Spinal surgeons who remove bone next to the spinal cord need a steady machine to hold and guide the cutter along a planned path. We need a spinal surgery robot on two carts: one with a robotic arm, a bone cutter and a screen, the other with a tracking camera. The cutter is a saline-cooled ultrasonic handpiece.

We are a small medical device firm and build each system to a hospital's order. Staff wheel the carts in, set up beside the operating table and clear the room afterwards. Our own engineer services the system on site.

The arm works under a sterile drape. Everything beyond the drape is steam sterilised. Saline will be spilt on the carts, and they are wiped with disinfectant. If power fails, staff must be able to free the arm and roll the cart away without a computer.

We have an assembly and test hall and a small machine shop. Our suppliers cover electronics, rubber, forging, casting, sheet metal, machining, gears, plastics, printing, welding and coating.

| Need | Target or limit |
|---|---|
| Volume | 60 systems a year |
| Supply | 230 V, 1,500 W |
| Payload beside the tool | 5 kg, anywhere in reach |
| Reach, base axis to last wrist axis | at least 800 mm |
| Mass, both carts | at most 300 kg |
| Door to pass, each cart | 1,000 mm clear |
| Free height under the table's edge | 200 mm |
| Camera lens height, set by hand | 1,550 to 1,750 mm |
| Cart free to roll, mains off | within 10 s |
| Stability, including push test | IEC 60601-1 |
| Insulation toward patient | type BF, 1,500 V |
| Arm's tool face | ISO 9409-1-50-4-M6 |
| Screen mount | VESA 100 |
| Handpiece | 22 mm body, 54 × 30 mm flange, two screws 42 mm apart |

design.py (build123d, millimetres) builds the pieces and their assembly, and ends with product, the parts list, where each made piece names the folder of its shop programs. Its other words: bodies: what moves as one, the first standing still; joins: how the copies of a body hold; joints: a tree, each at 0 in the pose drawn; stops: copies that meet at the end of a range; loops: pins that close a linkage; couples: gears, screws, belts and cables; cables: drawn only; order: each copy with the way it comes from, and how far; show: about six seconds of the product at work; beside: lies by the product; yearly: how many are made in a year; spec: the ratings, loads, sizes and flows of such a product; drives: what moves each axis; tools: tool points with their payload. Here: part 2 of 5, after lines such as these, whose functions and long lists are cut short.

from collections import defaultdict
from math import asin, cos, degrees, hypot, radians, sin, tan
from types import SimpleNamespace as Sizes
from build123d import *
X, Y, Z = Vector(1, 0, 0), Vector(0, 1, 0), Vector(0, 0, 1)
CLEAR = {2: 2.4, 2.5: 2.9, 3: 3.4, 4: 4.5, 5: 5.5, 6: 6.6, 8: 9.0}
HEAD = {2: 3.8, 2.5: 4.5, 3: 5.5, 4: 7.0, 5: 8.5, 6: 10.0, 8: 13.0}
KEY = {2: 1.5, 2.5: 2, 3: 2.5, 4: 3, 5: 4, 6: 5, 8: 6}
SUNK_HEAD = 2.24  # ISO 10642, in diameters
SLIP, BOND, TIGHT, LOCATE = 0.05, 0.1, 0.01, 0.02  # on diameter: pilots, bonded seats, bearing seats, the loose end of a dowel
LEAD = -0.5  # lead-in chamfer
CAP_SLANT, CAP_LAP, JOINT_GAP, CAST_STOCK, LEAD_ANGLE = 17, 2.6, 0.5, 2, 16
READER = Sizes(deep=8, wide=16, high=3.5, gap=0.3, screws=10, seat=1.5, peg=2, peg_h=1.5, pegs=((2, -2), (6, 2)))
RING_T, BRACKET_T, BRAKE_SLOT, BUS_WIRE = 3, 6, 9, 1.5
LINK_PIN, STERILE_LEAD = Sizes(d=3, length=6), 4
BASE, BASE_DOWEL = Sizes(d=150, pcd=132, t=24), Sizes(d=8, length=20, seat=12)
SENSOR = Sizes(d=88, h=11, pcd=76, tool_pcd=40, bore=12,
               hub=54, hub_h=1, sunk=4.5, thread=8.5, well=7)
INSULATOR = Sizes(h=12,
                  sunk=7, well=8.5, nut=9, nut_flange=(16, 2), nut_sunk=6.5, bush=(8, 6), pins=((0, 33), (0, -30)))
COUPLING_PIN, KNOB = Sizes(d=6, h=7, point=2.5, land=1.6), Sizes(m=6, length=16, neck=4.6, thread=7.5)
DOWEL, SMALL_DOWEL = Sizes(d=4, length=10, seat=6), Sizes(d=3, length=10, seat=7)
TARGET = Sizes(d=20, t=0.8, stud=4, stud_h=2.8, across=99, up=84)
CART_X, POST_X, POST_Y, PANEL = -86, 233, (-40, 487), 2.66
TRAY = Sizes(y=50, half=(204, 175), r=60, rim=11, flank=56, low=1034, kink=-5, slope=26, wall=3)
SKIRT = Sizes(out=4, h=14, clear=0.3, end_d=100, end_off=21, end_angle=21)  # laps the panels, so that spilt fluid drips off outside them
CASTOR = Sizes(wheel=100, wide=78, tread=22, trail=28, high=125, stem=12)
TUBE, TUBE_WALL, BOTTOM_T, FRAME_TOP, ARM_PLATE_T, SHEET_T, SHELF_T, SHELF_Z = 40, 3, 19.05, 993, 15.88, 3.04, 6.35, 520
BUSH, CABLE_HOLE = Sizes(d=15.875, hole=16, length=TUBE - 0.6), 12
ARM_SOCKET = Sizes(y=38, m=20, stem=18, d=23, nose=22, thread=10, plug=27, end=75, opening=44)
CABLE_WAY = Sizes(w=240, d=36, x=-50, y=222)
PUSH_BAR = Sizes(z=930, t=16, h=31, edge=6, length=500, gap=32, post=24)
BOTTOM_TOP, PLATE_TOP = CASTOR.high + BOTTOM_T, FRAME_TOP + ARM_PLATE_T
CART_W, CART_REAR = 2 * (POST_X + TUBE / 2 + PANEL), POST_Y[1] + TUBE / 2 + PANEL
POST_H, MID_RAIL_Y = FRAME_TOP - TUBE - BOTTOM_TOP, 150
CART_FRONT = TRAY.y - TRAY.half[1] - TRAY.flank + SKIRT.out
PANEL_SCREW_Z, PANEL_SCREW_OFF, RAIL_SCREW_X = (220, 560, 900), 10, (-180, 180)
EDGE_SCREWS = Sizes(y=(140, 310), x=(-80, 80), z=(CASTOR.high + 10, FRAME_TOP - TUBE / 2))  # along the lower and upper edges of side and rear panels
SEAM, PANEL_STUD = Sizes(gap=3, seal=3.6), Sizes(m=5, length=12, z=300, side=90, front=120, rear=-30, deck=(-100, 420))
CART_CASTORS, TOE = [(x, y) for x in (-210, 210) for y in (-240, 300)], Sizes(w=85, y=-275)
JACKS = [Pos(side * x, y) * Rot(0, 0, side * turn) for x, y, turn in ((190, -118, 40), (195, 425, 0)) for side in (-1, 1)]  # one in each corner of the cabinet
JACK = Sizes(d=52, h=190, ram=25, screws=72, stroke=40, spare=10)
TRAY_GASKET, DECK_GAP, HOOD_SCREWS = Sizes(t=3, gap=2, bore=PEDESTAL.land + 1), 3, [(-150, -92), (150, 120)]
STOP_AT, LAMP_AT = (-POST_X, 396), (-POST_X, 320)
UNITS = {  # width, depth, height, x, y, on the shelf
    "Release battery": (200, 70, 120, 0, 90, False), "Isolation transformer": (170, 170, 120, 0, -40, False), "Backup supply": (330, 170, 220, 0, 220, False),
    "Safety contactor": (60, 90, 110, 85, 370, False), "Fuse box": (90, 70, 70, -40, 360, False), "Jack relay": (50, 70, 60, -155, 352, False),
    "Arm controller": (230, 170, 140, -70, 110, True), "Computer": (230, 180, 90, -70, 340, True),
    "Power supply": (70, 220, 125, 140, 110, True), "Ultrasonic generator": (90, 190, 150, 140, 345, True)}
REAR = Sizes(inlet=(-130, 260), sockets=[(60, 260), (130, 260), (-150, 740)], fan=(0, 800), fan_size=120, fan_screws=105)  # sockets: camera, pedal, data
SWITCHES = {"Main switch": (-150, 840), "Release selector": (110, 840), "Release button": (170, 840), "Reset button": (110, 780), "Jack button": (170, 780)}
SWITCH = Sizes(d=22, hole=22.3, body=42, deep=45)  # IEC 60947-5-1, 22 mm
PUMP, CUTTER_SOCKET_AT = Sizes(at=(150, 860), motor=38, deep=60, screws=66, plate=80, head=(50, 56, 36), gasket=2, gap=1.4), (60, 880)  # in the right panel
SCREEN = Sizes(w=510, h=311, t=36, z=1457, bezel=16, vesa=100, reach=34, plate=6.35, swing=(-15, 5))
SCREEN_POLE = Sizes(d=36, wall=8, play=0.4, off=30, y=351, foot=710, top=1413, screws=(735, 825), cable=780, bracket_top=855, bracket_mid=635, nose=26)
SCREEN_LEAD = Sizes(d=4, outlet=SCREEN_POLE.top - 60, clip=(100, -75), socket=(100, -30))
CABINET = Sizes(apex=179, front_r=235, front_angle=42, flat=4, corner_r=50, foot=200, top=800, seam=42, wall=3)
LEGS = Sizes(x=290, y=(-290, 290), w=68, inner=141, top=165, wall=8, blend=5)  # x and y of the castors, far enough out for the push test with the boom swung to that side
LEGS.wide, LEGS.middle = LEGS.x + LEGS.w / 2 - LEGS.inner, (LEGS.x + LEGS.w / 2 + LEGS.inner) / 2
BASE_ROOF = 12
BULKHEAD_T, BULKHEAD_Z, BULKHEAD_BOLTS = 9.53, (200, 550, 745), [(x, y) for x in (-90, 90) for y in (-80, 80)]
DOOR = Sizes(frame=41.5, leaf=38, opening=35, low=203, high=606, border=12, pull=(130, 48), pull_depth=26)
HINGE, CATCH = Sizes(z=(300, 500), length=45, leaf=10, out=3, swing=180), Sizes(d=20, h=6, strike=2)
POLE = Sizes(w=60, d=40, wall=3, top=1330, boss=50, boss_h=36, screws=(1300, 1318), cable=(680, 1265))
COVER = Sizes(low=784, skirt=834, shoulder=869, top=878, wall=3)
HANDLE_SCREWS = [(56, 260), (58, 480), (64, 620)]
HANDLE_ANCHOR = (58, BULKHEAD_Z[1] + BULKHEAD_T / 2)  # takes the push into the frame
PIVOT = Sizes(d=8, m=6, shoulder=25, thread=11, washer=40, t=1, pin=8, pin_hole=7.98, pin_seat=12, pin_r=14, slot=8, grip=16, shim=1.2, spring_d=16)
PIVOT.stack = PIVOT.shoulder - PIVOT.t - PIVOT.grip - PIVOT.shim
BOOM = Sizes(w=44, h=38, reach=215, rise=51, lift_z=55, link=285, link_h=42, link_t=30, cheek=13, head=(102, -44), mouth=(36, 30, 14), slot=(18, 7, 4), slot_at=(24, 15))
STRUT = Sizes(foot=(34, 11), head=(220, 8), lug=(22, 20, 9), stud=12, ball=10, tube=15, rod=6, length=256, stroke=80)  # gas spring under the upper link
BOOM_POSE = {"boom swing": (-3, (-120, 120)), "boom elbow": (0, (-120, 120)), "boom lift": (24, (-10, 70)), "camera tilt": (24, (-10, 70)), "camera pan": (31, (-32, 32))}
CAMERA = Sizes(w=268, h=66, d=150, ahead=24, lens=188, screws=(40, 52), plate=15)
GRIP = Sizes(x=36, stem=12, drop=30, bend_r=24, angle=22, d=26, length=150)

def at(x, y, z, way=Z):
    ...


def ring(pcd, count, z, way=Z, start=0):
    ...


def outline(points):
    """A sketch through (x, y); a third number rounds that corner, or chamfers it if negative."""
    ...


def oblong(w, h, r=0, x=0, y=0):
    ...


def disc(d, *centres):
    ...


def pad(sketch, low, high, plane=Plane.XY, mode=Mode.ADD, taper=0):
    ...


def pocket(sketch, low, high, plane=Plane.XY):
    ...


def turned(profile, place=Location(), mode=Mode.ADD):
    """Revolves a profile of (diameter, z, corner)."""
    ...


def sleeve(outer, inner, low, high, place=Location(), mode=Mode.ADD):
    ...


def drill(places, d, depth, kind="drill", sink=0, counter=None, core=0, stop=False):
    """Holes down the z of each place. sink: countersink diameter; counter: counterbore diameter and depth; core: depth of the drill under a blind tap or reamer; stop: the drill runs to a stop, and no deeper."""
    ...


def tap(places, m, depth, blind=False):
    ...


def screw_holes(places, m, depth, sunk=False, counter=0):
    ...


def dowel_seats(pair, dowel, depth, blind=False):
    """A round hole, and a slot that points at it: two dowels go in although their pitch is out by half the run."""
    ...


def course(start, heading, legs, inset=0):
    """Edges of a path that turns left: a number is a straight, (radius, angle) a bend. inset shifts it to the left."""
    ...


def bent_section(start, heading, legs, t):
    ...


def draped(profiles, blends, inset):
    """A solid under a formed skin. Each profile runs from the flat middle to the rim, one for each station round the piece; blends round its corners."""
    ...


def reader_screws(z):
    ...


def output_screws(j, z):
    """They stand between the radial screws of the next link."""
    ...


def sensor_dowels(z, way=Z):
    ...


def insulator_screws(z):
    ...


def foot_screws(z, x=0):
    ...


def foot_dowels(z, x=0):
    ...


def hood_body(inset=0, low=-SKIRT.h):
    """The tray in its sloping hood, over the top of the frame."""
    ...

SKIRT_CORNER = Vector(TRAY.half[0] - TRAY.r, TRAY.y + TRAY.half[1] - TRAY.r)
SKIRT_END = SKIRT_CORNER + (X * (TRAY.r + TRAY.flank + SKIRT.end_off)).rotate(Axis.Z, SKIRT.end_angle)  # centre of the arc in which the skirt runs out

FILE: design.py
def make_tray_hood():
    with BuildPart() as hood:
        add(hood_body())
        add(hood_body(TRAY.wall, -SKIRT.h - 2), mode=Mode.SUBTRACT)
        back = oblong(2 * CART_W, CART_W, y=SKIRT_END.Y + CART_W / 2) + disc(SKIRT.end_d, *[(side * SKIRT_END.X, SKIRT_END.Y) for side in (-1, 1)])
        pocket(back, -SKIRT.h - 1, SKIRT.clear)  # its back stands over the frame
        pocket(disc(TRAY_GASKET.bore, (-CART_X, 0)), 0, ARM_PLATE_T + TRAY.wall + 1)
        drill([at(*p, ARM_PLATE_T + TRAY.wall + 0.5) for p in HOOD_SCREWS], 5.5, TRAY.wall + 1)
    return hood.part


def unit_screws(name, z):
    w, d, _, x, y, _ = UNITS[name]
    return [at(x + u * (w / 2 + 8), y + v * (d / 2 - 15), z) for u in (-1, 1) for v in (-1, 1)]


def jack_screws(z):
    return [at(side * JACK.screws / 2, 0, z) for side in (-1, 1)]


def rail_screws(ys, z):
    return [at(x, y, z) for x in RAIL_SCREW_X for y in ys]


EARTH_STUDS, SHELF_BOND_AT = {name: (-130 + 25 * k, 415) for k, name in enumerate(("inlet", "transformer", "shelf", "arm", "Rear panel", "Deck"))}, (-190, 207)
EARTH_STUDS |= {"Left panel": (-195, 20), "Right panel": (195, 20), "Front panel": (130, 0)}


def make_bottom_plate():
    """Two toes carry the front castors under the table, clear of the jacks"""
    half, rear, level = CART_W / 2 - PANEL, CART_REAR - PANEL, EDGE_SCREWS.z[0] - CASTOR.high
    right = [(half - TOE.w, CART_FRONT, 30), (half - TOE.w, TOE.y, 35), (half, TOE.y, 35), (half, rear, 3)]
    with BuildPart() as plate:
        pad(outline(right + [(-x, y, r) for x, y, r in right[::-1]]), 0, BOTTOM_T)
        pocket(disc(JACK.d - 6, *JACKS), 0, BOTTOM_T)
        tap([at(*p, BOTTOM_T) for p in CART_CASTORS], CASTOR.stem, BOTTOM_T)
        tap([jack * p for jack in JACKS for p in jack_screws(BOTTOM_T)], 8, BOTTOM_T)
        tap([p for name, u in UNITS.items() if not u[5] for p in unit_screws(name, BOTTOM_T)] + [at(*p, BOTTOM_T) for p in EARTH_STUDS.values()], 5, BOTTOM_T)
        tap([at(side * half, y, level, X * side) for side in (-1, 1) for y in EDGE_SCREWS.y] + [at(x, rear, level, Y) for x in EDGE_SCREWS.x], 4, 8, blind=True)
    return plate.part


def box_tube(w, h, wall, low, high, plane=Plane.XY):
    pad(oblong(w, h, wall + 1), low, high, plane)
    pocket(oblong(w - 2 * wall, h - 2 * wall, 1), low, high, plane)


def make_frame_post():
    """Tapped on three faces, so that it serves at any corner"""
    with BuildPart() as post:
        box_tube(TUBE, TUBE, TUBE_WALL, 0, POST_H)
        heights = [z - BOTTOM_TOP for z in PANEL_SCREW_Z]
        tap([at(side * TUBE / 2, y, z, X * side) for side in (-1, 1) for y in (-PANEL_SCREW_OFF, PANEL_SCREW_OFF) for z in heights] + [at(0, TUBE / 2, z, Y) for z in heights], 4, TUBE_WALL)
        drill([at(0, TUBE / 2, PUSH_BAR.z - BOTTOM_TOP, Y)], BUSH.hole, TUBE)
    return post.part


def make_screen_post():
    with BuildPart() as post:
        box_tube(TUBE, TUBE, TUBE_WALL, 0, POST_H)
        screw_holes([at(-TUBE / 2, 0, z - BOTTOM_TOP, -X) for z in SCREEN_POLE.screws], 6, TUBE_WALL)
        drill([at(TUBE / 2, 0, z - BOTTOM_TOP, X) for z in SCREEN_POLE.screws], HEAD[6] + 2, TUBE_WALL)  # heads and key pass the inner wall
        drill([at(TUBE / 2, 0, SCREEN_POLE.cable - BOTTOM_TOP, X)], CABLE_HOLE, TUBE)
    return post.part


def top_rail(outside):
    box_tube(TUBE, TUBE, TUBE_WALL, 0, POST_Y[1] - POST_Y[0] + TUBE, Plane.YZ)
    tap([at(y - POST_Y[0] + TUBE / 2, outside * TUBE / 2, 0, Y * outside) for y in EDGE_SCREWS.y], 4, TUBE_WALL)


def make_side_rail():
    with BuildPart() as rail:
        top_rail(-1)
    return rail.part


STOP_WINDOW = Sizes(length=48, w=30.6, x=STOP_AT[1] - POST_Y[0] + TUBE / 2)


def make_switch_rail():
    """The left rail, pierced for the stop button and the lamp"""
    with BuildPart() as rail:
        top_rail(1)
        pocket(oblong(STOP_WINDOW.length, STOP_WINDOW.w, 7, STOP_WINDOW.x), -TUBE / 2, TUBE / 2)
        drill([at(LAMP_AT[1] - POST_Y[0] + TUBE / 2, 0, TUBE / 2)], 20, TUBE)
    return rail.part


def make_cross_rail():
    with BuildPart() as rail:
        box_tube(TUBE, TUBE, TUBE_WALL, TUBE / 2 - POST_X, POST_X - TUBE / 2, Plane.YZ)
        drill(rail_screws([0], TUBE / 2), BUSH.hole, TUBE)
        tap([at(x, TUBE / 2, 0, Y) for x in EDGE_SCREWS.x], 4, TUBE_WALL)
    return rail.part


def make_frame_bush():
    """Welded through both walls of a tube, so that a screw pulls on solid steel"""
    with BuildPart() as bush:
        pad(disc(BUSH.d), -BUSH.length, 0)
        tap([Location()], 6, 16, blind=True)
    return bush.part


def make_push_bar():
    with BuildPart() as bar:
        pad(oblong(PUSH_BAR.h, PUSH_BAR.t, PUSH_BAR.edge), -PUSH_BAR.length / 2, PUSH_BAR.length / 2, Plane.YZ)
        screw_holes([at(x, 0, PUSH_BAR.t / 2) for x in (-POST_X, POST_X)], 6, PUSH_BAR.t, sunk=True)
    return bar.part


def make_push_bar_post():
    with BuildPart() as post:
        pad(disc(PUSH_BAR.post), 0, PUSH_BAR.gap)
        screw_holes([at(0, 0, PUSH_BAR.gap)], 6, PUSH_BAR.gap)
    return post.part


def make_arm_plate():
    with BuildPart() as plate:
        pad(oblong(420, 300, 40, 0, 30), 0, ARM_PLATE_T)
        pocket(disc(ARM_SOCKET.opening, (-CART_X, ARM_SOCKET.y)), 0, ARM_PLATE_T)
        screw_holes(rail_screws((POST_Y[0], MID_RAIL_Y), ARM_PLATE_T), 6, ARM_PLATE_T, sunk=True)
        tap(foot_screws(ARM_PLATE_T, -CART_X), 6, ARM_PLATE_T)
        drill(foot_dowels(ARM_PLATE_T, -CART_X), BASE_DOWEL.d, ARM_PLATE_T, "ream")
        tap([at(*p, ARM_PLATE_T) for p in HOOD_SCREWS], 4, 10, blind=True)
    return plate.part


def cable_way(grown=0):
    return oblong(CABLE_WAY.w + 2 * grown, CABLE_WAY.d + 2 * grown, CABLE_WAY.d / 2 + grown, CABLE_WAY.x, CABLE_WAY.y)


def make_shelf():
    with BuildPart() as shelf:
        pad(oblong(2 * POST_X - TUBE - 12, POST_Y[1] - POST_Y[0] + TUBE - 4, 5, 0, sum(POST_Y) / 2), 0, SHELF_T)
        pocket(disc(7.5, *[(x, y) for x in RAIL_SCREW_X for y in POST_Y]), 0, SHELF_T)
        pocket(cable_way(), 0, SHELF_T)
        tap([p for name, u in UNITS.items() if u[5] for p in unit_screws(name, SHELF_T)] + [at(*SHELF_BOND_AT, SHELF_T)], 5, SHELF_T)
    return shelf.part


HOOD_SIDE, HOOD_BACK = TRAY.half[0] + TRAY.flank, TRAY.y + TRAY.half[1] + TRAY.flank
DECK_FRONT = 205


def hood_plan(grown):
    return oblong(2 * (HOOD_SIDE + grown), 2 * (HOOD_BACK + grown), TRAY.r + TRAY.flank + grown)


def deck_plan(front):
    """It overhangs the panels as far as the hood does."""
    rear = POST_Y[1] + HOOD_SIDE - POST_X
    return outline([(-HOOD_SIDE, front), (HOOD_SIDE, front), (HOOD_SIDE, rear, 4), (-HOOD_SIDE, rear, 4)])


def make_deck():
    with BuildPart() as deck:
        pad(deck_plan(DECK_FRONT), 0, SHEET_T)
        pocket(hood_plan(DECK_GAP), 0, SHEET_T)
        pocket(disc(CLEAR[6], *[(x, POST_Y[1]) for x in RAIL_SCREW_X]), 0, SHEET_T)
        pocket(disc(22.3, STOP_AT), 0, SHEET_T)  # IEC 60947-5-1, 22 mm
        pocket(disc(12.2, LAMP_AT), 0, SHEET_T)
        pocket(disc(PANEL_STUD.m, PANEL_STUD.deck), 0, SHEET_T)
    return deck.part


FRONT_R, FRONT_END = TRAY.r + TRAY.flank - SKIRT.out, POST_Y[0] - SEAM.gap / 2
FRONT_LEG, FRONT_FOOT, PANEL_TOP = FRONT_END - CART_FRONT - FRONT_R, BOTTOM_TOP + SEAM.gap, FRAME_TOP - 0.5
FRONT_COURSE = (-CART_W / 2, FRONT_END), -90, [FRONT_LEG, (FRONT_R, 90), CART_W - 2 * FRONT_R, (FRONT_R, 90), FRONT_LEG]
FRONT_SCREWS = [(POST_Y[0] - PANEL_SCREW_OFF, z) for z in PANEL_SCREW_Z]
SIDE_SCREWS = [(y + PANEL_SCREW_OFF, z) for y in POST_Y for z in PANEL_SCREW_Z] + [(y, z) for y in EDGE_SCREWS.y for z in EDGE_SCREWS.z]
REAR_SCREWS = [(x, z) for x in (-POST_X, POST_X) for z in PANEL_SCREW_Z] + [(x, z) for x in EDGE_SCREWS.x for z in EDGE_SCREWS.z]


def make_front_panel():
    with BuildPart() as panel:
        pad(bent_section(*FRONT_COURSE, PANEL), FRONT_FOOT, PANEL_TOP)
        pocket(disc(5, *FRONT_SCREWS), -CART_W, CART_W, Plane.YZ)
        pocket(disc(PANEL_STUD.m, (PANEL_STUD.front, PANEL_STUD.z)), 0, -CART_FRONT, Plane.XZ)
    return panel.part


def side_panel():
    """Screwed down all round; 50 N in its middle bow it by 1.5, and 250 N stress it to 85 MPa."""
    front = FRONT_END + SEAM.gap
    pad(outline([(front, CASTOR.high, 2), (CART_REAR, CASTOR.high, 2), (CART_REAR, PANEL_TOP, 2), (front, PANEL_TOP, 2)]), 0, PANEL)
    pocket(disc(5, *SIDE_SCREWS), 0, PANEL)
    pocket(disc(PANEL_STUD.m, (PANEL_STUD.side, PANEL_STUD.z)), 0, PANEL)


def pump_screws(z, way=Z):
    return [at(side * PUMP.screws / 2, 0, z, way) for side in (-1, 1)]


def make_right_panel():
    with BuildPart() as panel:
        side_panel()
        pocket(disc(16.4, CUTTER_SOCKET_AT), 0, PANEL)
        pocket(disc(PUMP.motor + 1, PUMP.at), 0, PANEL)
        pocket(disc(CLEAR[4], *[Pos(*PUMP.at) * p for p in pump_screws(0)]), 0, PANEL)
    return panel.part


def make_pump_gasket():
    """Closed-cell foam, drawn free; the pump's plate squeezes it by a third"""
    with BuildPart() as gasket:
        pad(oblong(PUMP.plate, PUMP.head[1], 6), 0, PUMP.gasket)
        pocket(disc(PUMP.motor + 1), 0, PUMP.gasket)
        pocket(disc(CLEAR[4], *pump_screws(0)), 0, PUMP.gasket)
    return gasket.part


def make_left_panel():
    with BuildPart() as panel:
        side_panel()
        pocket(disc(7, *[(SCREEN_POLE.y, z) for z in SCREEN_POLE.screws]), 0, PANEL)
        pocket(disc(CABLE_HOLE + BOND, (SCREEN_POLE.y, SCREEN_POLE.cable)), 0, PANEL)
    return panel.part


FAN_SCREWS = [(u * REAR.fan_screws / 2, v * REAR.fan_screws / 2) for u in (-1, 1) for v in (-1, 1)]


def make_rear_panel():
    half = CART_W / 2 - PANEL - 0.5
    with BuildPart() as panel:
        with BuildSketch():
            add(outline([(-half, CASTOR.high, 2), (half, CASTOR.high, 2), (half, PANEL_TOP, 2), (-half, PANEL_TOP, 2)]))
            with Locations(*REAR_SCREWS, *[(REAR.fan[0] + u, REAR.fan[1] + v) for u, v in FAN_SCREWS]):
                Circle(2.5, mode=Mode.SUBTRACT)
            with Locations((PANEL_STUD.rear, PANEL_STUD.z)):
                Circle(PANEL_STUD.m / 2, mode=Mode.SUBTRACT)
            with Locations(REAR.inlet):
                Rectangle(27.8, 47.8, mode=Mode.SUBTRACT)  # IEC 60320 C14 with switch and fuse
                with GridLocations(40, 1, 2, 1):
                    Circle(CLEAR[3] / 2, mode=Mode.SUBTRACT)
            with Locations((-POST_X, PUSH_BAR.z), (POST_X, PUSH_BAR.z)):
                Circle(3.5, mode=Mode.SUBTRACT)
            with Locations(*REAR.sockets):
                Circle(8.2, mode=Mode.SUBTRACT)
            with Locations(*SWITCHES.values()):
                Circle(SWITCH.hole / 2, mode=Mode.SUBTRACT)
            with Locations(REAR.fan, (-60, 400), (60, 400)):
                with GridLocations(1, 11, 1, 9):
                    SlotOverall(90, 5, mode=Mode.SUBTRACT)
        extrude(amount=PANEL)
    return panel.part


# ---- Friction pivots: disc springs on a shoulder screw squeeze a washer between seat and eye, and a pin ends the swing in a curved slot

def pivot_seat(place, depth, blind=False):
    tap([place], PIVOT.m, depth, blind)
    through = depth < PIVOT.pin_seat + 3
    drill([place * Pos(PIVOT.pin_r, 0, 0)], PIVOT.pin_hole, depth if through else PIVOT.pin_seat, "ream", core=0 if through else PIVOT.pin_seat + 0.6)


def pivot_eye(place, thick, swing):
    """place lies on the seat, one washer below the eye's face"""
    drill([place * Pos(0, 0, PIVOT.t + thick)], PIVOT.d + 0.1, thick, counter=(PIVOT.spring_d + 1, thick - PIVOT.grip) if thick > PIVOT.grip else None)
    play = degrees(0.2 / PIVOT.pin_r)
    with BuildSketch() as slot:
        with BuildLine():
            path = CenterArc((0, 0), PIVOT.pin_r, play - swing[1], swing[1] - swing[0] - 2 * play)
        SlotArc(path, PIVOT.pin + 0.4)
    pocket(slot.sketch, PIVOT.t, PIVOT.t + PIVOT.slot, Plane(place))


# ---- Screen

def screen_bracket_section():
    with BuildSketch() as section:
        Circle(SCREEN_POLE.nose)
        Rectangle(SCREEN_POLE.off, 2 * SCREEN_POLE.nose, align=(Align.MIN, Align.CENTER))
        Circle((SCREEN_POLE.d + SCREEN_POLE.play) / 2, mode=Mode.SUBTRACT)
    return section.sketch


BRACKET_MITRE = 60  # the saw's steepest


def make_screen_bracket():
    p = SCREEN_POLE
    with BuildPart() as bracket:
        pad(screen_bracket_section(), p.bracket_mid - 80, p.bracket_top)
        split(bisect_by=Plane(Pos(0, 0, p.bracket_mid) * Rot(0, BRACKET_MITRE, 0)), keep=Keep.TOP)
        screw_holes([at(p.off, 0, z, X) for z in p.screws], 6, p.off - p.d / 2 + 2)
        drill([at(p.off, 0, p.cable, X)], 14, p.off - p.d / 2 + 3)
    return bracket.part


def make_screen_pole():
    p = SCREEN_POLE
    with BuildPart() as pole:
        sleeve(p.d, p.d - 2 * p.wall, p.foot, p.top)
        tap([at(p.d / 2, 0, z, X) for z in p.screws], 6, p.wall + 1)
        drill([at(p.d / 2, 0, p.cable, X), at(p.d / 2, 0, SCREEN_LEAD.outlet, X)], CABLE_HOLE, p.wall + 3)
        screw_holes([at(0, p.d / 2, p.top - 14, Y)], 5, p.wall + 1)
    return pole.part


SCREEN_PIVOT = Plane((-2, 0, SCREEN.z - SCREEN_POLE.top), x_dir=Z, z_dir=X).location


def make_tilt_post():
    d, bore, top = SCREEN_POLE.d, SCREEN_POLE.d - 2 * SCREEN_POLE.wall - 0.3, SCREEN.z - SCREEN_POLE.top + 22
    with BuildPart() as post:
        turned([(0, -28), (bore, -28, -1), (bore, 0), (d, 0), (d, top, -1), (0, top)])
        pocket(oblong(d, 2 * d, x=d / 2 - 2), top - 50, top)
        pivot_seat(SCREEN_PIVOT, d / 2 - 2)
        tap([at(0, bore / 2, -14, Y)], 5, 12, blind=True)
    return post.part


def lug_screws(y):
    return [at(PIVOT.grip / 2 - 1, y, SCREEN.z - SCREEN_POLE.top + z, -Y) for z in (-12, 12)]


def make_tilt_lug():
    face = SCREEN.reach - SCREEN.plate
    with BuildPart() as lug:
        pad(outline([(-21, face), (-21, -21, 20), (21, -21, 20), (21, face)]), PIVOT.t, PIVOT.t + PIVOT.grip, Plane(SCREEN_PIVOT))
        pivot_eye(SCREEN_PIVOT, PIVOT.grip, SCREEN.swing)
        tap(lug_screws(-face), 4, 11, blind=True)
    return lug.part


VESA_HOLES = [(u * SCREEN.vesa / 2, v * SCREEN.vesa / 2) for u in (-1, 1) for v in (-1, 1)]  # VESA MIS-D 100


def make_screen_plate():
    with BuildPart() as plate:
        pad(oblong(SCREEN.vesa + 18, SCREEN.vesa + 18, 9), 0, SCREEN.plate)
        screw_holes([at(*p, SCREEN.plate) for p in (*VESA_HOLES, (0, -12), (0, 12))], 4, SCREEN.plate)
    return plate.part


# ---- Camera cart

CORNER = [CABINET.flat, (CABINET.corner_r, 90 - CABINET.front_angle)]
CABINET_SIDE = course((0, -CABINET.apex), 0, [(CABINET.front_r, CABINET.front_angle), *CORNER])[-1] @ 1
CABINET_FACE = [*CORNER[::-1], (CABINET.front_r, 2 * CABINET.front_angle), *CORNER]


def cabinet_plan(inset=0):
    return Face(Wire(course((-CABINET_SIDE.X, CABINET_SIDE.Y), -90, [*CABINET_FACE, -2 * CABINET_SIDE.Y] * 2, inset)))


def shell_course(seam):
    return (-CABINET_SIDE.X, seam), -90, [seam - CABINET_SIDE.Y, *CABINET_FACE, seam - CABINET_SIDE.Y]


def door_course(angle):
    r = CABINET.front_r + CABINET.wall
    return (-r * sin(radians(angle)), CABINET.front_r - CABINET.apex - r * cos(radians(angle))), -angle, [(r, 2 * angle)]


def window(angle, low, high):
    """An opening in the cabinet's curved front, cut square to the sheet."""
    centre, far = CABINET.front_r - CABINET.apex, CABINET.front_r + 20
    pocket(outline([(0, centre), (-far * tan(radians(angle)), centre - far), (far * tan(radians(angle)), centre - far)]), low, high)


def shell_screws(inset, heights):
    return [at(side * (CABINET_SIDE.X - inset), CABINET.seam - 16, z + BULKHEAD_T / 2, X * side) for side in (-1, 1) for z in heights]


def back_screws(inset, heights):
    return [at(0, CABINET.apex - inset, z + BULKHEAD_T / 2, Y) for z in heights]


CAMERA_CASTORS = [(x, y) for x in (-LEGS.x, LEGS.x) for y in LEGS.y]


def camera_base_casting():
    low, span, middle = CASTOR.high, LEGS.y[1] - LEGS.y[0], sum(LEGS.y) / 2
    with BuildPart() as base:
        for x in (-LEGS.middle, LEGS.middle):
            pad(oblong(LEGS.wide, span + LEGS.w, 28, x, middle), low, LEGS.top, taper=2)
        fillet(base.edges().group_by(Axis.Z)[-1], 6)
        loft([Pos(0, 0, low) * cabinet_plan(-12), Pos(0, 0, CABINET.foot) * cabinet_plan(-9)], ruled=True)
        fillet([e for e in base.edges(Select.NEW) if e.center().Z > low + 1], LEGS.blend)
        fillet(base.edges().group_by(Axis.Z)[-1], 4)
    return base.part


def camera_base_core():
    low = CASTOR.high - 2 * CAST_STOCK
    with BuildPart() as core:
        loft([Pos(0, 0, low) * cabinet_plan(6), Pos(0, 0, CABINET.foot - BASE_ROOF) * cabinet_plan(10)], ruled=True)
        fillet(core.edges().group_by(Axis.Z)[-1], 5)
        for x in (-LEGS.middle, LEGS.middle):
            with BuildPart() as leg:
                pad(oblong(LEGS.wide - 2 * LEGS.wall, LEGS.y[1] - LEGS.y[0] - 50, 12, x, sum(LEGS.y) / 2), low, LEGS.top - LEGS.wall, taper=3)
                fillet(leg.edges().group_by(Axis.Z)[-1], 3)
    return core.part


BASE_CLAMPS = [(u * x, v * y) for x, y in ((36, 88), (88, 36)) for u in (-1, 1) for v in (-1, 1)]  # core vents


def base_recess():
    """Clears the weld under the pole"""
    with BuildPart() as recess:
        turned([(0, CABINET.foot - 5), (208, CABINET.foot - 5, 3), (228, CABINET.foot + 5), (0, CABINET.foot + 5)])
    return recess.part


def make_camera_base():
    with BuildPart() as base:
        add(camera_base_casting())
        add(camera_base_core(), mode=Mode.SUBTRACT)
        add(base_recess(), mode=Mode.SUBTRACT)
        drill([at(*p, CABINET.foot - 5) for p in BASE_CLAMPS], CLEAR[6], 7)
        tap([at(*p, CASTOR.high, -Z) for p in CAMERA_CASTORS], CASTOR.stem, 22, blind=True)
        tap([at(*p, CABINET.foot) for p in BULKHEAD_BOLTS], 8, BASE_ROOF)
    return base.part


def make_base_weight():
    """Hangs in the hollow base, so that every pivot of the boom slips before the cart lifts a wheel"""
    with BuildPart() as weight:
        pad(cabinet_plan(20), -BOTTOM_T, 0)
        tap([at(*p, 0) for p in BASE_CLAMPS[:4]], 6, 12, blind=True)
    return weight.part


HUB_AT, HUB_SIZE = (0, 100), (120, 80, 40)
PULL_BACK = DOOR.pull_depth - CABINET.apex
CATCH_Y = PULL_BACK + CATCH.strike + CATCH.h


def hub_screws(z):
    return [at(HUB_AT[0] + u * (HUB_SIZE[0] / 2 + 8), HUB_AT[1] + v * (HUB_SIZE[1] / 2 - 15), z) for u in (-1, 1) for v in (-1, 1)]


def make_bulkhead():
    with BuildPart() as plate:
        pad(cabinet_plan(CABINET.wall + 0.1), 0, BULKHEAD_T)
        pocket(oblong(POLE.w + 0.3, POLE.d + 0.3, POLE.wall + 1), 0, BULKHEAD_T)
        pocket(oblong(DOOR.pull[0] + 30, 60, 5, 0, CATCH_Y - 30), 0, BULKHEAD_T)
        pocket(disc(10, *BULKHEAD_BOLTS), 0, BULKHEAD_T)
        pocket(disc(90, (-105, 0), (105, 0)), 0, BULKHEAD_T)
        tap(shell_screws(CABINET.wall + 0.1, [0]) + back_screws(CABINET.wall + 0.1, [0]) + [at(0, CATCH_Y, BULKHEAD_T / 2, -Y)], 4, 12, blind=True)
        tap([at(side * (CABINET_SIDE.X - CABINET.wall - 0.1), HANDLE_ANCHOR[0], BULKHEAD_T / 2, X * side) for side in (-1, 1)], 4, 13, blind=True)
        tap(hub_screws(BULKHEAD_T), 5, BULKHEAD_T)
    return plate.part


def make_camera_pole():
    with BuildPart() as pole:
        box_tube(POLE.w, POLE.d, POLE.wall, CABINET.foot, POLE.top)
        screw_holes([at(0, POLE.d / 2, z, Y) for z in POLE.screws], 5, POLE.wall)
        drill([at(-POLE.w / 2, 0, z, -X) for z in POLE.cable], CABLE_HOLE, POLE.wall)
    return pole.part


def make_front_shell():
    with BuildPart() as shell:
        pad(bent_section(*shell_course(CABINET.seam - 0.5), CABINET.wall), CABINET.foot, CABINET.top)
        window(DOOR.opening, DOOR.low + 2 * DOOR.border, DOOR.high - DOOR.border - 6)
        screw_holes(shell_screws(0, BULKHEAD_Z[1:]), 4, CABINET.wall, sunk=True)
    return shell.part


CAMERA_SOCKET_Z = 290


def make_rear_shell():
    """Drawn facing -y like the front shell, and fitted turned round."""
    with BuildPart() as shell:
        pad(bent_section(*shell_course(-CABINET.seam - 0.5), CABINET.wall), CABINET.foot, CABINET.top)
        pocket(disc(5, *[(0, z + BULKHEAD_T / 2) for z in BULKHEAD_Z[1:]]), 0, CABINET.apex + 1, Plane.XZ)
        pocket(disc(16.4, (0, CAMERA_SOCKET_Z)), 0, CABINET.apex + 1, Plane.XZ)
        pocket(disc(CLEAR[4], *[(-y, z) for y, z in (*HANDLE_SCREWS, HANDLE_ANCHOR)]), -CABINET.apex - 5, CABINET.apex + 5, Plane.YZ)
    return shell.part


def make_door_frame():
    with BuildPart() as frame:
        pad(bent_section(*door_course(DOOR.frame), CABINET.wall), DOOR.low, DOOR.high)
        window(DOOR.leaf + 0.2, DOOR.low + DOOR.border - 0.7, DOOR.high - DOOR.border + 0.7)
        fillet([e for e in frame.edges() if abs(e.length - CABINET.wall) < 0.01], DOOR.border)
    return frame.part


PULL_Z = BULKHEAD_Z[1] + BULKHEAD_T / 2


def make_door():
    with BuildPart() as door:
        pad(bent_section(*door_course(DOOR.leaf), CABINET.wall), DOOR.low + DOOR.border, DOOR.high - DOOR.border)
        fillet([e for e in door.edges() if abs(e.length - CABINET.wall) < 0.01], DOOR.border)
        window(PULL_ANGLE, PULL_Z - DOOR.pull[1] / 2, PULL_Z + DOOR.pull[1] / 2)
    return door.part


PULL_ANGLE = degrees(DOOR.pull[0] / 2 / CABINET.front_r)


def make_door_pull():
    """A cup bonded behind the door's opening; its back carries the strike of the magnetic catch."""
    w, h = DOOR.pull
    with BuildPart() as pull:
        pad(oblong(w + 12, h + 12, 4), -PULL_BACK, CABINET.apex + 1, Plane.XZ)
        pad(cabinet_plan(), -h, h, mode=Mode.INTERSECT)
        pocket(oblong(w - 4, h - 2, 6), 3 - PULL_BACK, CABINET.apex + 1, Plane.XZ)
    return pull.part


def cover_body(inset=0, low=COVER.low):
    plan, profiles = cabinet_plan(-COVER.wall - 2).outer_wire(), []
    for k in range(56):
        edge = plan @ (k / 56)
        steps = [(0.1, COVER.top), (0.36, COVER.top), (0.76, COVER.shoulder), (0.984, COVER.skirt), (1 + 0.0003 * (COVER.low - low), low)]
        profiles.append([edge * s + Z * z for s, z in steps])
    return draped(profiles, (15, 12, 9), inset)


def make_top_cover():
    with BuildPart() as cover:
        add(cover_body())
        add(cover_body(COVER.wall, COVER.low - 2), mode=Mode.SUBTRACT)
        pocket(oblong(POLE.w + 0.6, POLE.d + 0.6, POLE.wall + 1), COVER.shoulder, COVER.top + 1)
    return cover.part


def make_cover_seat():
    """A collar on the pole, on which the top cover rests"""
    with BuildPart() as seat:
        pad(disc(92), -BULKHEAD_T, 0)
        pocket(oblong(POLE.w + 0.3, POLE.d + 0.3, POLE.wall + 1), -BULKHEAD_T, 0)
    return seat.part


BOW = Sizes(z=780, t=16, h=31, edge=6, apex=295, r=196, end_r=90, lead=2)
BOW.x = CABINET_SIDE.X + BOW.t / 2
BOW.angle = degrees(asin((BOW.x - BOW.end_r) / (BOW.r - BOW.end_r)))
BOW.y = BOW.apex - BOW.r + (BOW.r - BOW.end_r) * cos(radians(BOW.angle)) - BOW.lead
BOW_LEGS = [BOW.lead, (BOW.end_r, 90 - BOW.angle), (BOW.r, 2 * BOW.angle), (BOW.end_r, 90 - BOW.angle), BOW.lead]
STRAP_ROWS = [(38, 200, 0, 68), (38, 300, 0, 68), (39, 400, 1, 68), (44, 500, 4, 66), (54, 600, 9, 62), (72, 685, 18, 56), (98, 743, 34, 46), (122, 771, 58, 37), (BOW.y, BOW.z, 90, BOW.h)]  # y, z, lean, width


def strap_casting(side):
    with BuildPart() as strap:
        places = [Pos(side * BOW.x, y, z) * Rot(-lean, 0, 0) for y, z, lean, _ in STRAP_ROWS]
        loft([place * oblong(BOW.t, row[3], BOW.edge) for place, row in zip(places, STRAP_ROWS)])
        for draft in (-1.5, 1.5):
            split(bisect_by=Plane(places[0] * Pos(0, 0, 0.1) * Rot(0, draft, 0)), keep=Keep.TOP)
            split(bisect_by=Plane(places[-1] * Pos(draft / 2, 0, 0) * Rot(0, draft, 0)), keep=Keep.BOTTOM)
    return strap.part


def handle_strap(side):
    with BuildPart() as strap:
        add(strap_casting(side))
        tap([at(side * CABINET_SIDE.X, y, z, -X * side) for y, z in HANDLE_SCREWS], 4, 10, blind=True)
        screw_holes([at(side * (CABINET_SIDE.X + BOW.t), *HANDLE_ANCHOR, X * side)], 4, BOW.t, sunk=True)
    return strap.part


def make_right_strap():
    return handle_strap(1)


def make_left_strap():
    return handle_strap(-1)


def make_handle_bow():
    with BuildPart() as bow:
        sweep(Plane.XZ.offset(-BOW.y) * oblong(BOW.t, BOW.h, BOW.edge, BOW.x), Wire(course((BOW.x, BOW.y), 90, BOW_LEGS)))
    return bow.part


# ---- Camera boom: x points outward along it

EYE = Pos(0, 0, -PIVOT.t)
PLUG_SEAT = Pos(0, 0, POLE.boss_h) * Rot(0, 0, -90)
ELBOW_SEAT, ELBOW_EYE = Pos(BOOM.reach, 0, BOOM.rise + BOOM.h) * Rot(0, 0, 90), EYE * Rot(0, 0, 90)
LIFT_SEAT = Plane((0, BOOM.cheek - BOOM.w / 2, BOOM.lift_z), x_dir=X, z_dir=Y).location
TILT_SEAT = Plane((0, BOOM.cheek - BOOM.w / 2, 0), x_dir=X, z_dir=Y).location
PAN_EYE = Pos(BOOM.head[0], 0, BOOM.head[1] + PIVOT.grip + PIVOT.t) * Rot(180, 0, 0)
PAN_SEAT = Rot(180, 0, 0)
LINK_FACE = BOOM.cheek - BOOM.w / 2 + PIVOT.t
STRUT_FOOT, STRUT_HEAD = at(STRUT.foot[0], LINK_FACE, STRUT.foot[1], -Y), at(*STRUT.head, 0, -Z)
CHANNEL = (30, STRUT.head[0] - 15)


def against(swing):
    return -swing[1], -swing[0]


def make_pole_plug():
    with BuildPart() as plug:
        pad(oblong(POLE.w - 2 * POLE.wall - 0.3, POLE.d - 2 * POLE.wall - 0.2, 3), -38, 0)
        with BuildSketch() as flange:
            RectangleRounded(POLE.w, POLE.d, POLE.wall + 1)
            Circle(POLE.boss / 2)
            fillet([v for v in flange.vertices() if abs(v.X) < POLE.d / 2], 9)
        extrude(amount=3)
        pad(disc(POLE.boss), 0, POLE.boss_h)
        pivot_seat(PLUG_SEAT, PIVOT.thread + 3, blind=True)
        drill([Rot(0, 0, -50) * at(POLE.boss / 2, 0, POLE.boss_h - 8, X)], 7, 4, stop=True)
        tap([at(0, POLE.d / 2 - POLE.wall - 0.1, z - POLE.top, Y) for z in POLE.screws], 5, 12, blind=True)
    return plug.part


def make_lower_link():
    r, far, top = BOOM.w / 2, BOOM.reach + BOOM.w / 2, BOOM.rise + BOOM.h
    with BuildPart() as link:
        pad(outline([(-r, 0), (r + 6, 0, 20), (far - BOOM.w, BOOM.rise, 20), (far, BOOM.rise), (far, top), (far - BOOM.w - 2, top), (far - BOOM.w - 2, top - 12, 8.5), (r + 6, BOOM.h, 20), (-r, BOOM.h)]), -r, r, Plane.XZ)
        pad(outline([(-r, -r, r - 1), (far, -r), (far, r), (-r, r, r - 1)]), 0, top, mode=Mode.INTERSECT)
        pivot_eye(EYE, BOOM.h, BOOM_POSE["boom swing"][1])
        pivot_seat(ELBOW_SEAT, PIVOT.thread + 3, blind=True)
        pocket(oblong(*BOOM.mouth[:2], 3.5, 0, top - BOOM.h / 2), far - BOOM.mouth[2], far, Plane.YZ)
        pocket(oblong(*BOOM.slot[:2], BOOM.slot[1] / 2, *BOOM.slot_at), -r, BOOM.slot[2] - r, Plane.XZ)
    return link.part


def make_pivot_cap():
    with BuildPart() as cap:
        turned([(0, 6), (POLE.boss, 6, 2), (POLE.boss, 0), (16.5, 0), (16.5, -8, LEAD), (0, -8)])
    return cap.part

def make_knuckle():
    r, (long, high, thick) = BOOM.w / 2, STRUT.lug
    with BuildPart() as knuckle:
        pad(oblong(BOOM.w, BOOM.w), 0, 26)
        pad(outline([(-r, 0), (r, 0), (r, BOOM.lift_z + r, r - 1), (-r, BOOM.lift_z + r, 5)]), r - BOOM.cheek, r, Plane.XZ)
        for x, radius in ((-r, r - 1), (r, 12)):
            fillet(knuckle.edges().filter_by(Axis.Z).sort_by_distance((x, r, 0))[0], radius)
        pad(outline([(0, 0), (r + long, 0, 3), (r + long, high, 3), (r, high, 3.5), (r, 26), (0, 26)]), -LINK_FACE - thick, -LINK_FACE, Plane.XZ)
        tap([STRUT_FOOT], 6, thick)
        pivot_eye(ELBOW_EYE, 26, BOOM_POSE["boom elbow"][1])
        pivot_seat(LIFT_SEAT, BOOM.cheek)
    return knuckle.part


def make_upper_link():
    with BuildPart() as link:
        pad(oblong(BOOM.link + BOOM.link_h, BOOM.link_h, BOOM.link_h / 2, BOOM.link / 2), 0, BOOM.link_t)
        pocket(oblong(CHANNEL[1] - CHANNEL[0], BOOM.link_h - 10, 9, sum(CHANNEL) / 2), 0, BOOM.link_t - 5)  # the camera's lead lies here
        tap([STRUT_HEAD], 6, STRUT.lug[2] + 3, blind=True)
        pivot_eye(EYE, BOOM.link_t, against(BOOM_POSE["boom lift"][1]))
        pivot_eye(Pos(BOOM.link, 0, 0) * EYE, BOOM.link_t, against(BOOM_POSE["camera tilt"][1]))
    return link.part


def make_head_bracket():
    r, (reach, low) = BOOM.w / 2, BOOM.head
    with BuildPart() as head:
        pad(outline([(-r, r, r - 1), (-r, -r, 12), (r, low), (r + 24, low), (r + 24, low + PIVOT.grip), (r + 12, low + PIVOT.grip, 9), (r, r, 16)]), r - BOOM.cheek, r, Plane.XZ)
        pad(outline([(r + 12, -r), (reach + r, -r, r - 1), (reach + r, r, r - 1), (r + 12, r)]), low, low + PIVOT.grip)
        pivot_seat(TILT_SEAT, BOOM.cheek)
        pivot_eye(PAN_EYE, PIVOT.grip, BOOM_POSE["camera pan"][1])
    return head.part


CAMERA_SCREWS = [(u * CAMERA.screws[0] / 2, v * CAMERA.screws[1] / 2) for u in (-1, 1) for v in (-1, 1)]
CAMERA_THREADS = [at(x - CAMERA.ahead, y, 0, -Z) for x, y in CAMERA_SCREWS]


def make_camera_plate():
    with BuildPart() as plate:
        pad(outline([(-32, -34, 8), (30, -34, 12), (GRIP.x + 14, -12, 8), (GRIP.x + 14, 12, 8), (30, 34, 12), (-32, 34, 8)]), 0, CAMERA.plate)
        pivot_seat(PAN_SEAT, CAMERA.plate)
        screw_holes([at(*p, 0, -Z) for p in CAMERA_SCREWS], 4, CAMERA.plate, counter=5)
        screw_holes([at(GRIP.x, 0, CAMERA.plate)], 6, CAMERA.plate, counter=7)
    return plate.part


STEM_TAIL = 50
STEM_PATH = Wire([Plane.XZ * e for e in course((0, 0), -90, [GRIP.drop, (GRIP.bend_r, GRIP.angle), STEM_TAIL])])


def make_grip_stem():
    with BuildPart() as stem:
        sweep(disc(GRIP.stem), STEM_PATH)
        tap([Location()], 6, 15, blind=True)
    return stem.part


def make_aiming_grip():
    with BuildPart() as grip:
        turned([(GRIP.stem + 0.3, 0), (GRIP.d - 7, 0, 1), (GRIP.d, -26, 30), (GRIP.d, -GRIP.length, 5), (0, -GRIP.length), (0, -40), (GRIP.stem + 0.3, -40)])
        turned([(0, 9), (13, 9), (13, GRIP.d / 2 + 4, 2), (0, GRIP.d / 2 + 4)], at(0, 0, -30, X))  # thumb stud
    return grip.part


# ---- Bought parts

def make_gear_housing(j):
    low, top = 2 - j.out, j.gear_z + j.gear_depth
    with BuildPart() as case:
        turned([(j.out_d + 0.2, low), (j.gear_body, low, LEAD), (j.gear_body, j.gear_z - j.gear_t), (j.gear_d, j.gear_z - j.gear_t), (j.gear_d, j.gear_z), (j.gear_body, j.gear_z),
                (j.gear_body, top, LEAD), (j.gear_shaft + 0.2, top), (j.gear_shaft + 0.2, j.gear_z - 2), (j.out_d + 0.2, j.gear_z - 2)])
        screw_holes(ring(j.gear_pcd, j.gear_n, j.gear_z), j.m, j.gear_t)
    return case.part


def make_gear_output(j):
    with BuildPart() as output:
        turned([(j.gear_shaft + 0.9, -j.out), (j.out_d, -j.out, LEAD), (j.out_d, j.gear_z - 2.2), (j.gear_shaft + 0.9, j.gear_z - 2.2)])
        tap(output_screws(j, -j.out), j.m, 7)
    return output.part


def make_gear_input(j):
    with BuildPart() as shaft:
        turned([(j.gear_bore, 1 - j.out), (j.gear_shaft, 1 - j.out), (j.gear_shaft, j.input_z - 5.8), (j.in_d, j.input_z - 5.8), (j.in_d, j.input_z, LEAD), (j.gear_bore, j.input_z)])
        tap(ring(j.in_pcd, 6, j.input_z), j.small_m, 5.2)
    return shaft.part


def make_stator(j):
    low, top = j.stack_z, j.stack_z + j.stack
    with BuildPart() as stator:
        turned([(j.stator_bore, low), (j.stator, low), (j.stator, top, -0.3), (j.stator_bore, top)])
        outer, inner = j.stator - 2 * j.rim, j.stator_bore + 2.6
        turned([(inner, low - j.winding, -1), (outer, low - j.winding, -1), (outer, top + j.winding, -1), (inner, top + j.winding, -1)])
        with Locations((0, 0, low + j.stack / 2)), PolarLocations(j.stator_bore / 2, 18):
            Box(2.2, 1.2, j.stack, mode=Mode.SUBTRACT)
    return stator.part


def make_rotor(j):
    with BuildPart() as rotor:
        turned([(j.rotor_bore, j.stack_z - 2, LEAD), (j.stator_bore - 1.2, j.stack_z - 2), (j.stator_bore - 1.2, j.rotor_top), (j.rotor_bore, j.rotor_top)])
    return rotor.part


def make_ring(bore, outer, high, edge=0.0):
    with BuildPart() as part:
        turned([(d, z, -edge) if edge else (d, z) for d, z in ((bore, 0), (outer, 0), (outer, high), (bore, high))])
    return part.part


def make_lip_seal(j):
    """Drawn free: the case is 0.3 over its bore, the lip 0.8 under its land."""
    land, wide = j.seal
    with BuildPart() as seal:
        turned([(land + 1, 0), (j.mouth + 0.3, 0, LEAD), (j.mouth + 0.3, wide, LEAD), (land + 1, wide), (land - 0.8, wide / 2)])
    return seal.part


def make_inner_race(bore, outer, wide):
    return make_ring(bore, bore + 0.32 * (outer - bore), wide, 0.3)


def make_outer_race(bore, outer, wide):
    return make_ring(bore + 0.32 * (outer - bore) + 0.1, outer, wide, 0.3)


def make_brake_body(j):
    hub, lining = j.bearing[0] + 7, j.brake_pcd - 7
    with BuildPart() as brake:
        turned([(hub, 0), (j.brake_d, 0), (j.brake_d, j.brake_h, LEAD), (hub, j.brake_h), (hub, 4.1), (lining + 1, 4.1), (lining + 1, 1.9), (hub, 1.9)])
        screw_holes(ring(j.brake_pcd, 3, j.brake_h, start=60), j.small_m, j.brake_h, counter=2)
    return brake.part


def make_brake_disc(j):
    bore, hub, lining = j.bearing[0] + SLIP, j.bearing[0] + 6, j.brake_pcd - 7
    with BuildPart() as rotor:
        turned([(bore, 1), (hub, 1), (hub, 2), (lining, 2), (lining, 4), (hub, 4), (hub, j.brake_h - 1), (bore, j.brake_h - 1)])
        pad(oblong(1.5, j.bearing[0] / 2, x=bore / 2 - j.flat + 0.75), 1, j.brake_h - 1)
    return rotor.part


def make_output_ring(j):
    """Its hub stops on the inner ring of the tube's bearing."""
    bore = j.tube_bearing[0] + SLIP
    with BuildPart() as part:
        turned([(bore, -0.5), (bore + 2.5, -0.5), (bore + 2.5, 0), (j.ring_d, 0), (j.ring_d, RING_T), (bore, RING_T)])
    return part.part


def make_encoder_reader():
    with BuildPart() as reader:
        pad(oblong(READER.deep, READER.wide, 1.5, READER.deep / 2), 0, READER.high)
        pad(disc(READER.peg - SLIP, *READER.pegs), -READER.peg_h, 0)
        screw_holes(reader_screws(READER.high), 2, READER.high, counter=READER.high - READER.seat)
    return reader.part


def make_screw(kind, m, length):
    sunk = SUNK_HEAD * m
    head = {"Cap": [(m, 0), (HEAD.get(m), 0), (HEAD.get(m), m, -0.1 * m), (0, m)], "Sunk": [(m, (m - sunk) / 2), (sunk, 0), (0, 0)],
            "Button": [(m, 0), (1.9 * m, 0), (1.9 * m, 0.12 * m), (1.5 * m, 0.4 * m), (0.9 * m, 0.55 * m), (0, 0.55 * m)]}[kind]
    with BuildPart() as screw:
        turned([(0, -length), (m, -length, -0.1 * m), *head])
        with BuildSketch(Plane.XY.offset(head[-1][1])):
            RegularPolygon((KEY[m] if kind == "Cap" else round(1.28 * m) / 2) / 2, 6, major_radius=False)
        extrude(amount=-0.4 * m, mode=Mode.SUBTRACT)
    return screw.part


def make_pin(d, length):
    with BuildPart() as pin:
        turned([(0, 0), (d, 0, -0.4), (d, length, -0.4), (0, length)])
    return pin.part


def make_friction_washer():
    with BuildPart() as washer:
        sleeve(PIVOT.washer, PIVOT.d + 0.4, 0, PIVOT.t)
        pocket(disc(PIVOT.pin + 0.1, (PIVOT.pin_r, 0)), 0, PIVOT.t)
    return washer.part


def make_pivot_screw():
    with BuildPart() as screw:
        turned([(0, -PIVOT.thread), (PIVOT.m, -PIVOT.thread, LEAD), (PIVOT.m, 0), (PIVOT.d, 0), (PIVOT.d, PIVOT.shoulder), (13, PIVOT.shoulder), (13, PIVOT.shoulder + 5.5, LEAD), (0, PIVOT.shoulder + 5.5)])
        with BuildSketch(Plane.XY.offset(PIVOT.shoulder + 5.5)):
            RegularPolygon(2, 6, major_radius=False)
        extrude(amount=-3.3, mode=Mode.SUBTRACT)
    return screw.part


def make_spring_stack():
    return make_ring(PIVOT.d + 0.2, PIVOT.spring_d, PIVOT.stack)


def make_ball_stud():
    with BuildPart() as stud:
        turned([(0, -STRUT.lug[2]), (6, -STRUT.lug[2], LEAD), (6, STRUT.stud), (0, STRUT.stud)])
        with BuildSketch():
            RegularPolygon(5, 6, major_radius=False)
        extrude(amount=3)
        with Locations((0, 0, STRUT.stud)):
            Sphere(STRUT.ball / 2)
    return stud.part


def make_strut_half(d, length, bore=0):
    """Rod or tube of the gas spring, along x from the middle of its ball socket."""
    with BuildPart() as half:
        turned([(0, -5), (STRUT.tube, -5), (STRUT.tube, 7, 3), (0, 7)])
        pad(disc(9), 0, 18, Plane.YZ)
        pad(disc(d), 18, length, Plane.YZ)
        if bore:
            pocket(disc(bore), 30, length, Plane.YZ)
        Sphere(STRUT.ball / 2 + 0.05, mode=Mode.SUBTRACT)
        pocket(disc(STRUT.ball - 1), -5, 0)
    return half.part


def make_hinge_leaf(side):
    """The frame's leaf (-1) with the pin, or the door's (1); x runs along the door, and y into it."""
    r, half, axis = CABINET.front_r + CABINET.wall, HINGE.length / 2, (0, -HINGE.out)
    with BuildPart() as leaf:
        pad(oblong(HINGE.leaf, 2 * HINGE.out, x=side * (HINGE.leaf / 2 + 3.2)), -half, half)
        for low, high in [(-9.9, 9.9)] if side > 0 else [(-half, -10), (10, half)]:
            pad(disc(5.6, axis), low, high)
            pad(oblong(4, 1.8, x=side * 2, y=-1.1), low, high)
        pad(disc(2 + 0.1 * (side > 0), axis), -half, half, mode=Mode.SUBTRACT if side > 0 else Mode.ADD)
        pocket(disc(2 * r, (0, r)), -half, half)
    return leaf.part


def make_door_magnet():
    with BuildPart() as magnet:
        pad(disc(CATCH.d), -CATCH.h, 0)
        screw_holes([Location()], 4, CATCH.h, sunk=True)
    return magnet.part


def make_door_strike():
    with BuildPart() as strike:
        pad(disc(CATCH.d + 3), 0, CATCH.strike)
    return strike.part


def make_lead_bush(d, length):
    return make_ring(d - 1, d, length, 0.15)


def make_pole_grommet():
    bore, d, lip = 8, 16, 2
    with BuildPart() as grommet:
        turned([(bore, lip, 0.4), (d, lip, 0.8), (d, 0, 0.8), (CABLE_HOLE, 0), (CABLE_HOLE, -POLE.wall), (d, -POLE.wall, 0.8), (d, -POLE.wall - lip, 0.8), (bore, -POLE.wall - lip, 0.4)])
    return grommet.part


def make_edge_trim():
    with BuildPart() as trim:
        pad(cable_way(5), -1.5, SHELF_T + 1.5)
        pocket(cable_way(6) - cable_way(), 0, SHELF_T)
        pocket(cable_way(-1.5), -1.5, SHELF_T + 1.5)
    return trim.part


def make_arm_connector():
    s = ARM_SOCKET
    with BuildPart() as connector:
        turned([(0, -s.stem), (s.m, -s.stem, LEAD), (s.m, 0), (s.d, 0), (s.d, s.nose, LEAD), (0, s.nose)])
        with BuildSketch():
            RegularPolygon(13.5, 6, major_radius=False)
        extrude(amount=5)
    return connector.part


def make_arm_plug():
    s, mouth = ARM_SOCKET, ARM_SOCKET.nose - ARM_SOCKET.thread
    with BuildPart() as plug:
        turned([(0, s.nose), (s.d, s.nose), (s.d, mouth), (s.plug, mouth, -1), (s.plug, s.end - 12, 2), (20, s.end), (0, s.end)])
    return plug.part


def make_deck_seal():
    """Drawn free: its stem is squeezed by a quarter in the gap between hood and deck, and its head laps the deck"""
    with BuildPart() as seal:
        pad(hood_plan(DECK_GAP + 0.3), 0, SHEET_T)
        pad(hood_plan(DECK_GAP + 5), SHEET_T, SHEET_T + 2)
        pocket(hood_plan(-0.8), 0, SHEET_T + 2)
        pad(oblong(2 * HOOD_SIDE, 200, y=HOOD_BACK), 0, SHEET_T + 2, mode=Mode.INTERSECT)
    return seal.part


def make_drip_seal():
    """Carries the hood's skirt on round the deck, under whose edge it sticks. Drawn free: the panels slide up behind it and press it by 0.6."""
    with BuildPart() as seal:
        pad(deck_plan(SKIRT_CORNER.Y + 1.5), -SKIRT.h, 0)
        pocket(oblong(CART_W - 1.2, 2 * CART_REAR - 1.2), -SKIRT.h, 0)
    return seal.part


def make_seam_seal():
    """One strip on the front panel's ends and foot, drawn free; side panels and bottom plate squeeze it by a sixth"""
    with BuildPart() as seal:
        pad(bent_section(*FRONT_COURSE, PANEL), FRONT_FOOT - SEAM.seal, FRONT_FOOT)
        for side in (-1, 1):
            pad(oblong(PANEL, SEAM.seal, 0, side * (CART_W - PANEL) / 2, FRONT_END + SEAM.seal / 2), FRONT_FOOT - SEAM.seal, PANEL_TOP)
    return seal.part


def make_panel_switch(rotary):
    """Its neck passes the panel from inside."""
    with BuildPart() as switch:
        pad(oblong(SWITCH.body, SWITCH.body, 4), -SWITCH.deep, 0)
        turned([(0, 0), (SWITCH.d, 0), (SWITCH.d, 11, LEAD), (0, 11)])
        if rotary:
            pad(oblong(7, 20, 2), 11, 29)
        else:
            sleeve(17, 16, 8, 11, mode=Mode.SUBTRACT)
    return switch.part


def make_saline_pump():
    w, h, out = PUMP.head
    with BuildPart() as pump:
        turned([(0, -PUMP.deep), (PUMP.motor, -PUMP.deep, -1), (PUMP.motor, 0), (0, 0)])
        pad(oblong(PUMP.plate, h, 6), 0, 3)
        pad(oblong(w, h, 10), 3, out)
        pocket(oblong(STERILE_LEAD + 1, h), out - 12, out)  # the hose is laid in here
        screw_holes(pump_screws(3), 4, 3)
    return pump.part


def make_tube_plug():
    bore = SCREEN_POLE.d - 2 * SCREEN_POLE.wall
    with BuildPart() as plug:
        turned([(0, -3), (SCREEN_POLE.d - 1, -3, 2), (SCREEN_POLE.d - 1, 0), (bore + 0.6, 0), (bore + 0.6, 12, -1), (0, 12)])
    return plug.part


def make_lock_nut(m):
    flats, thread, high = {3: (5.5, 2.4, 4), 4: (7, 3.2, 5), 5: (8, 4.7, 6.2)}[m]
    with BuildPart() as nut:
        with BuildSketch():
            RegularPolygon(flats / 2, 6, major_radius=False)
        extrude(amount=thread)
        pad(disc(flats - 0.5), thread, high)
        pocket(disc(m), 0, high)
    return nut.part


def make_panel_stud():
    with BuildPart() as stud:
        turned([(0, 0), (PANEL_STUD.m, 0), (PANEL_STUD.m, PANEL_STUD.length, -0.6), (0, PANEL_STUD.length)])
    return stud.part


def make_earth_lug():
    with BuildPart() as lug:
        pad(disc(10), 0, 1)
        pad(oblong(5, 16, y=8), 0, 1)
        turned([(0, 8), (5, 8), (5, 16), (0, 16)], at(0, 0, 2.6, Y))
        pocket(disc(5.3), 0, 1)
    return lug.part


def make_toothed_washer():
    with BuildPart() as washer:
        with BuildSketch():
            Circle(5)
            Circle(2.65, mode=Mode.SUBTRACT)
            with PolarLocations(5, 8):
                Rectangle(2.4, 1.6, mode=Mode.SUBTRACT)
        extrude(amount=0.6)
    return washer.part


def make_target():
    with BuildPart() as target:
        turned([(0, -TARGET.stud_h), (TARGET.stud + 0.03, -TARGET.stud_h, -0.3), (TARGET.stud + 0.03, 0), (TARGET.d, 0), (TARGET.d, TARGET.t), (0, TARGET.t)])
    return target.part


SENSOR_OUTLET = Rot(0, 0, -92) * at(SENSOR.d / 2, 0, -6, X)


def make_force_sensor():
    """The rim is its fixed side; the insulating adapter touches only the raised hub, which measures."""
    rim = SENSOR.hub_h - SENSOR.h
    with BuildPart() as sensor:
        turned([(0, -SENSOR.well), (SENSOR.bore, -SENSOR.well), (SENSOR.bore, 0), (SENSOR.d, 0, LEAD), (SENSOR.d, rim, LEAD), (SENSOR.hub, rim), (SENSOR.hub, -SENSOR.h, LEAD), (0, -SENSOR.h)])
        sleeve(SENSOR.hub + 2, SENSOR.hub, rim, rim + 3, mode=Mode.SUBTRACT)
        turned([(0, -1), (6, -1), (5, 26), (0, 26)], SENSOR_OUTLET)
        screw_holes(ring(SENSOR.pcd, 6, rim, -Z, 30), 4, -rim, counter=SENSOR.sunk)
        tap(insulator_screws(-SENSOR.h), 4, SENSOR.thread)
        for pair in (sensor_dowels(0), sensor_dowels(-SENSOR.h, -Z)):
            dowel_seats(pair, DOWEL, DOWEL.length - DOWEL.seat + 0.5)
    return sensor.part


def make_coupling_nut():
    i = INSULATOR
    (flange, t), low = i.nut_flange, i.nut_sunk - i.h + 0.3
    with BuildPart() as nut:
        turned([(KNOB.m, low), (i.nut + 0.04, low, -0.3), (i.nut + 0.04, 0), (flange, 0), (flange, t, -0.3), (KNOB.m, t)])
    return nut.part


def make_coupling_pin(diamond):
    """DIN 6321, form B or C, pointed."""
    p, d = COUPLING_PIN, COUPLING_PIN.d - LOCATE
    with BuildPart() as pin:
        turned([(0, -DOWEL.seat), (DOWEL.d + TIGHT, -DOWEL.seat, -0.4), (DOWEL.d + TIGHT, 0), (d, 0), (d, p.h - p.point), (1.5, p.h), (0, p.h)])
        if diamond:
            for side in (-1, 1):
                pocket(outline([(-p.d / 2, side * p.land / 2), (0, side * 0.4 * p.d), (p.d / 2, side * p.land / 2), (p.d / 2, side * p.d), (-p.d / 2, side * p.d)]), 0, p.h)
    return pin.part


def make_knob_screw():
    """DIN 464, M6 x 16, with the reduced shank of a captive screw."""
    k = KNOB
    with BuildPart() as screw:
        turned([(0, -k.length), (k.m, -k.length, -0.6), (k.m, k.thread - k.length), (k.neck, k.thread - k.length), (k.neck, 0), (12, 0), (12, 10), (24, 10, -0.5), (24, 15, -0.5), (0, 15)])
    return screw.part
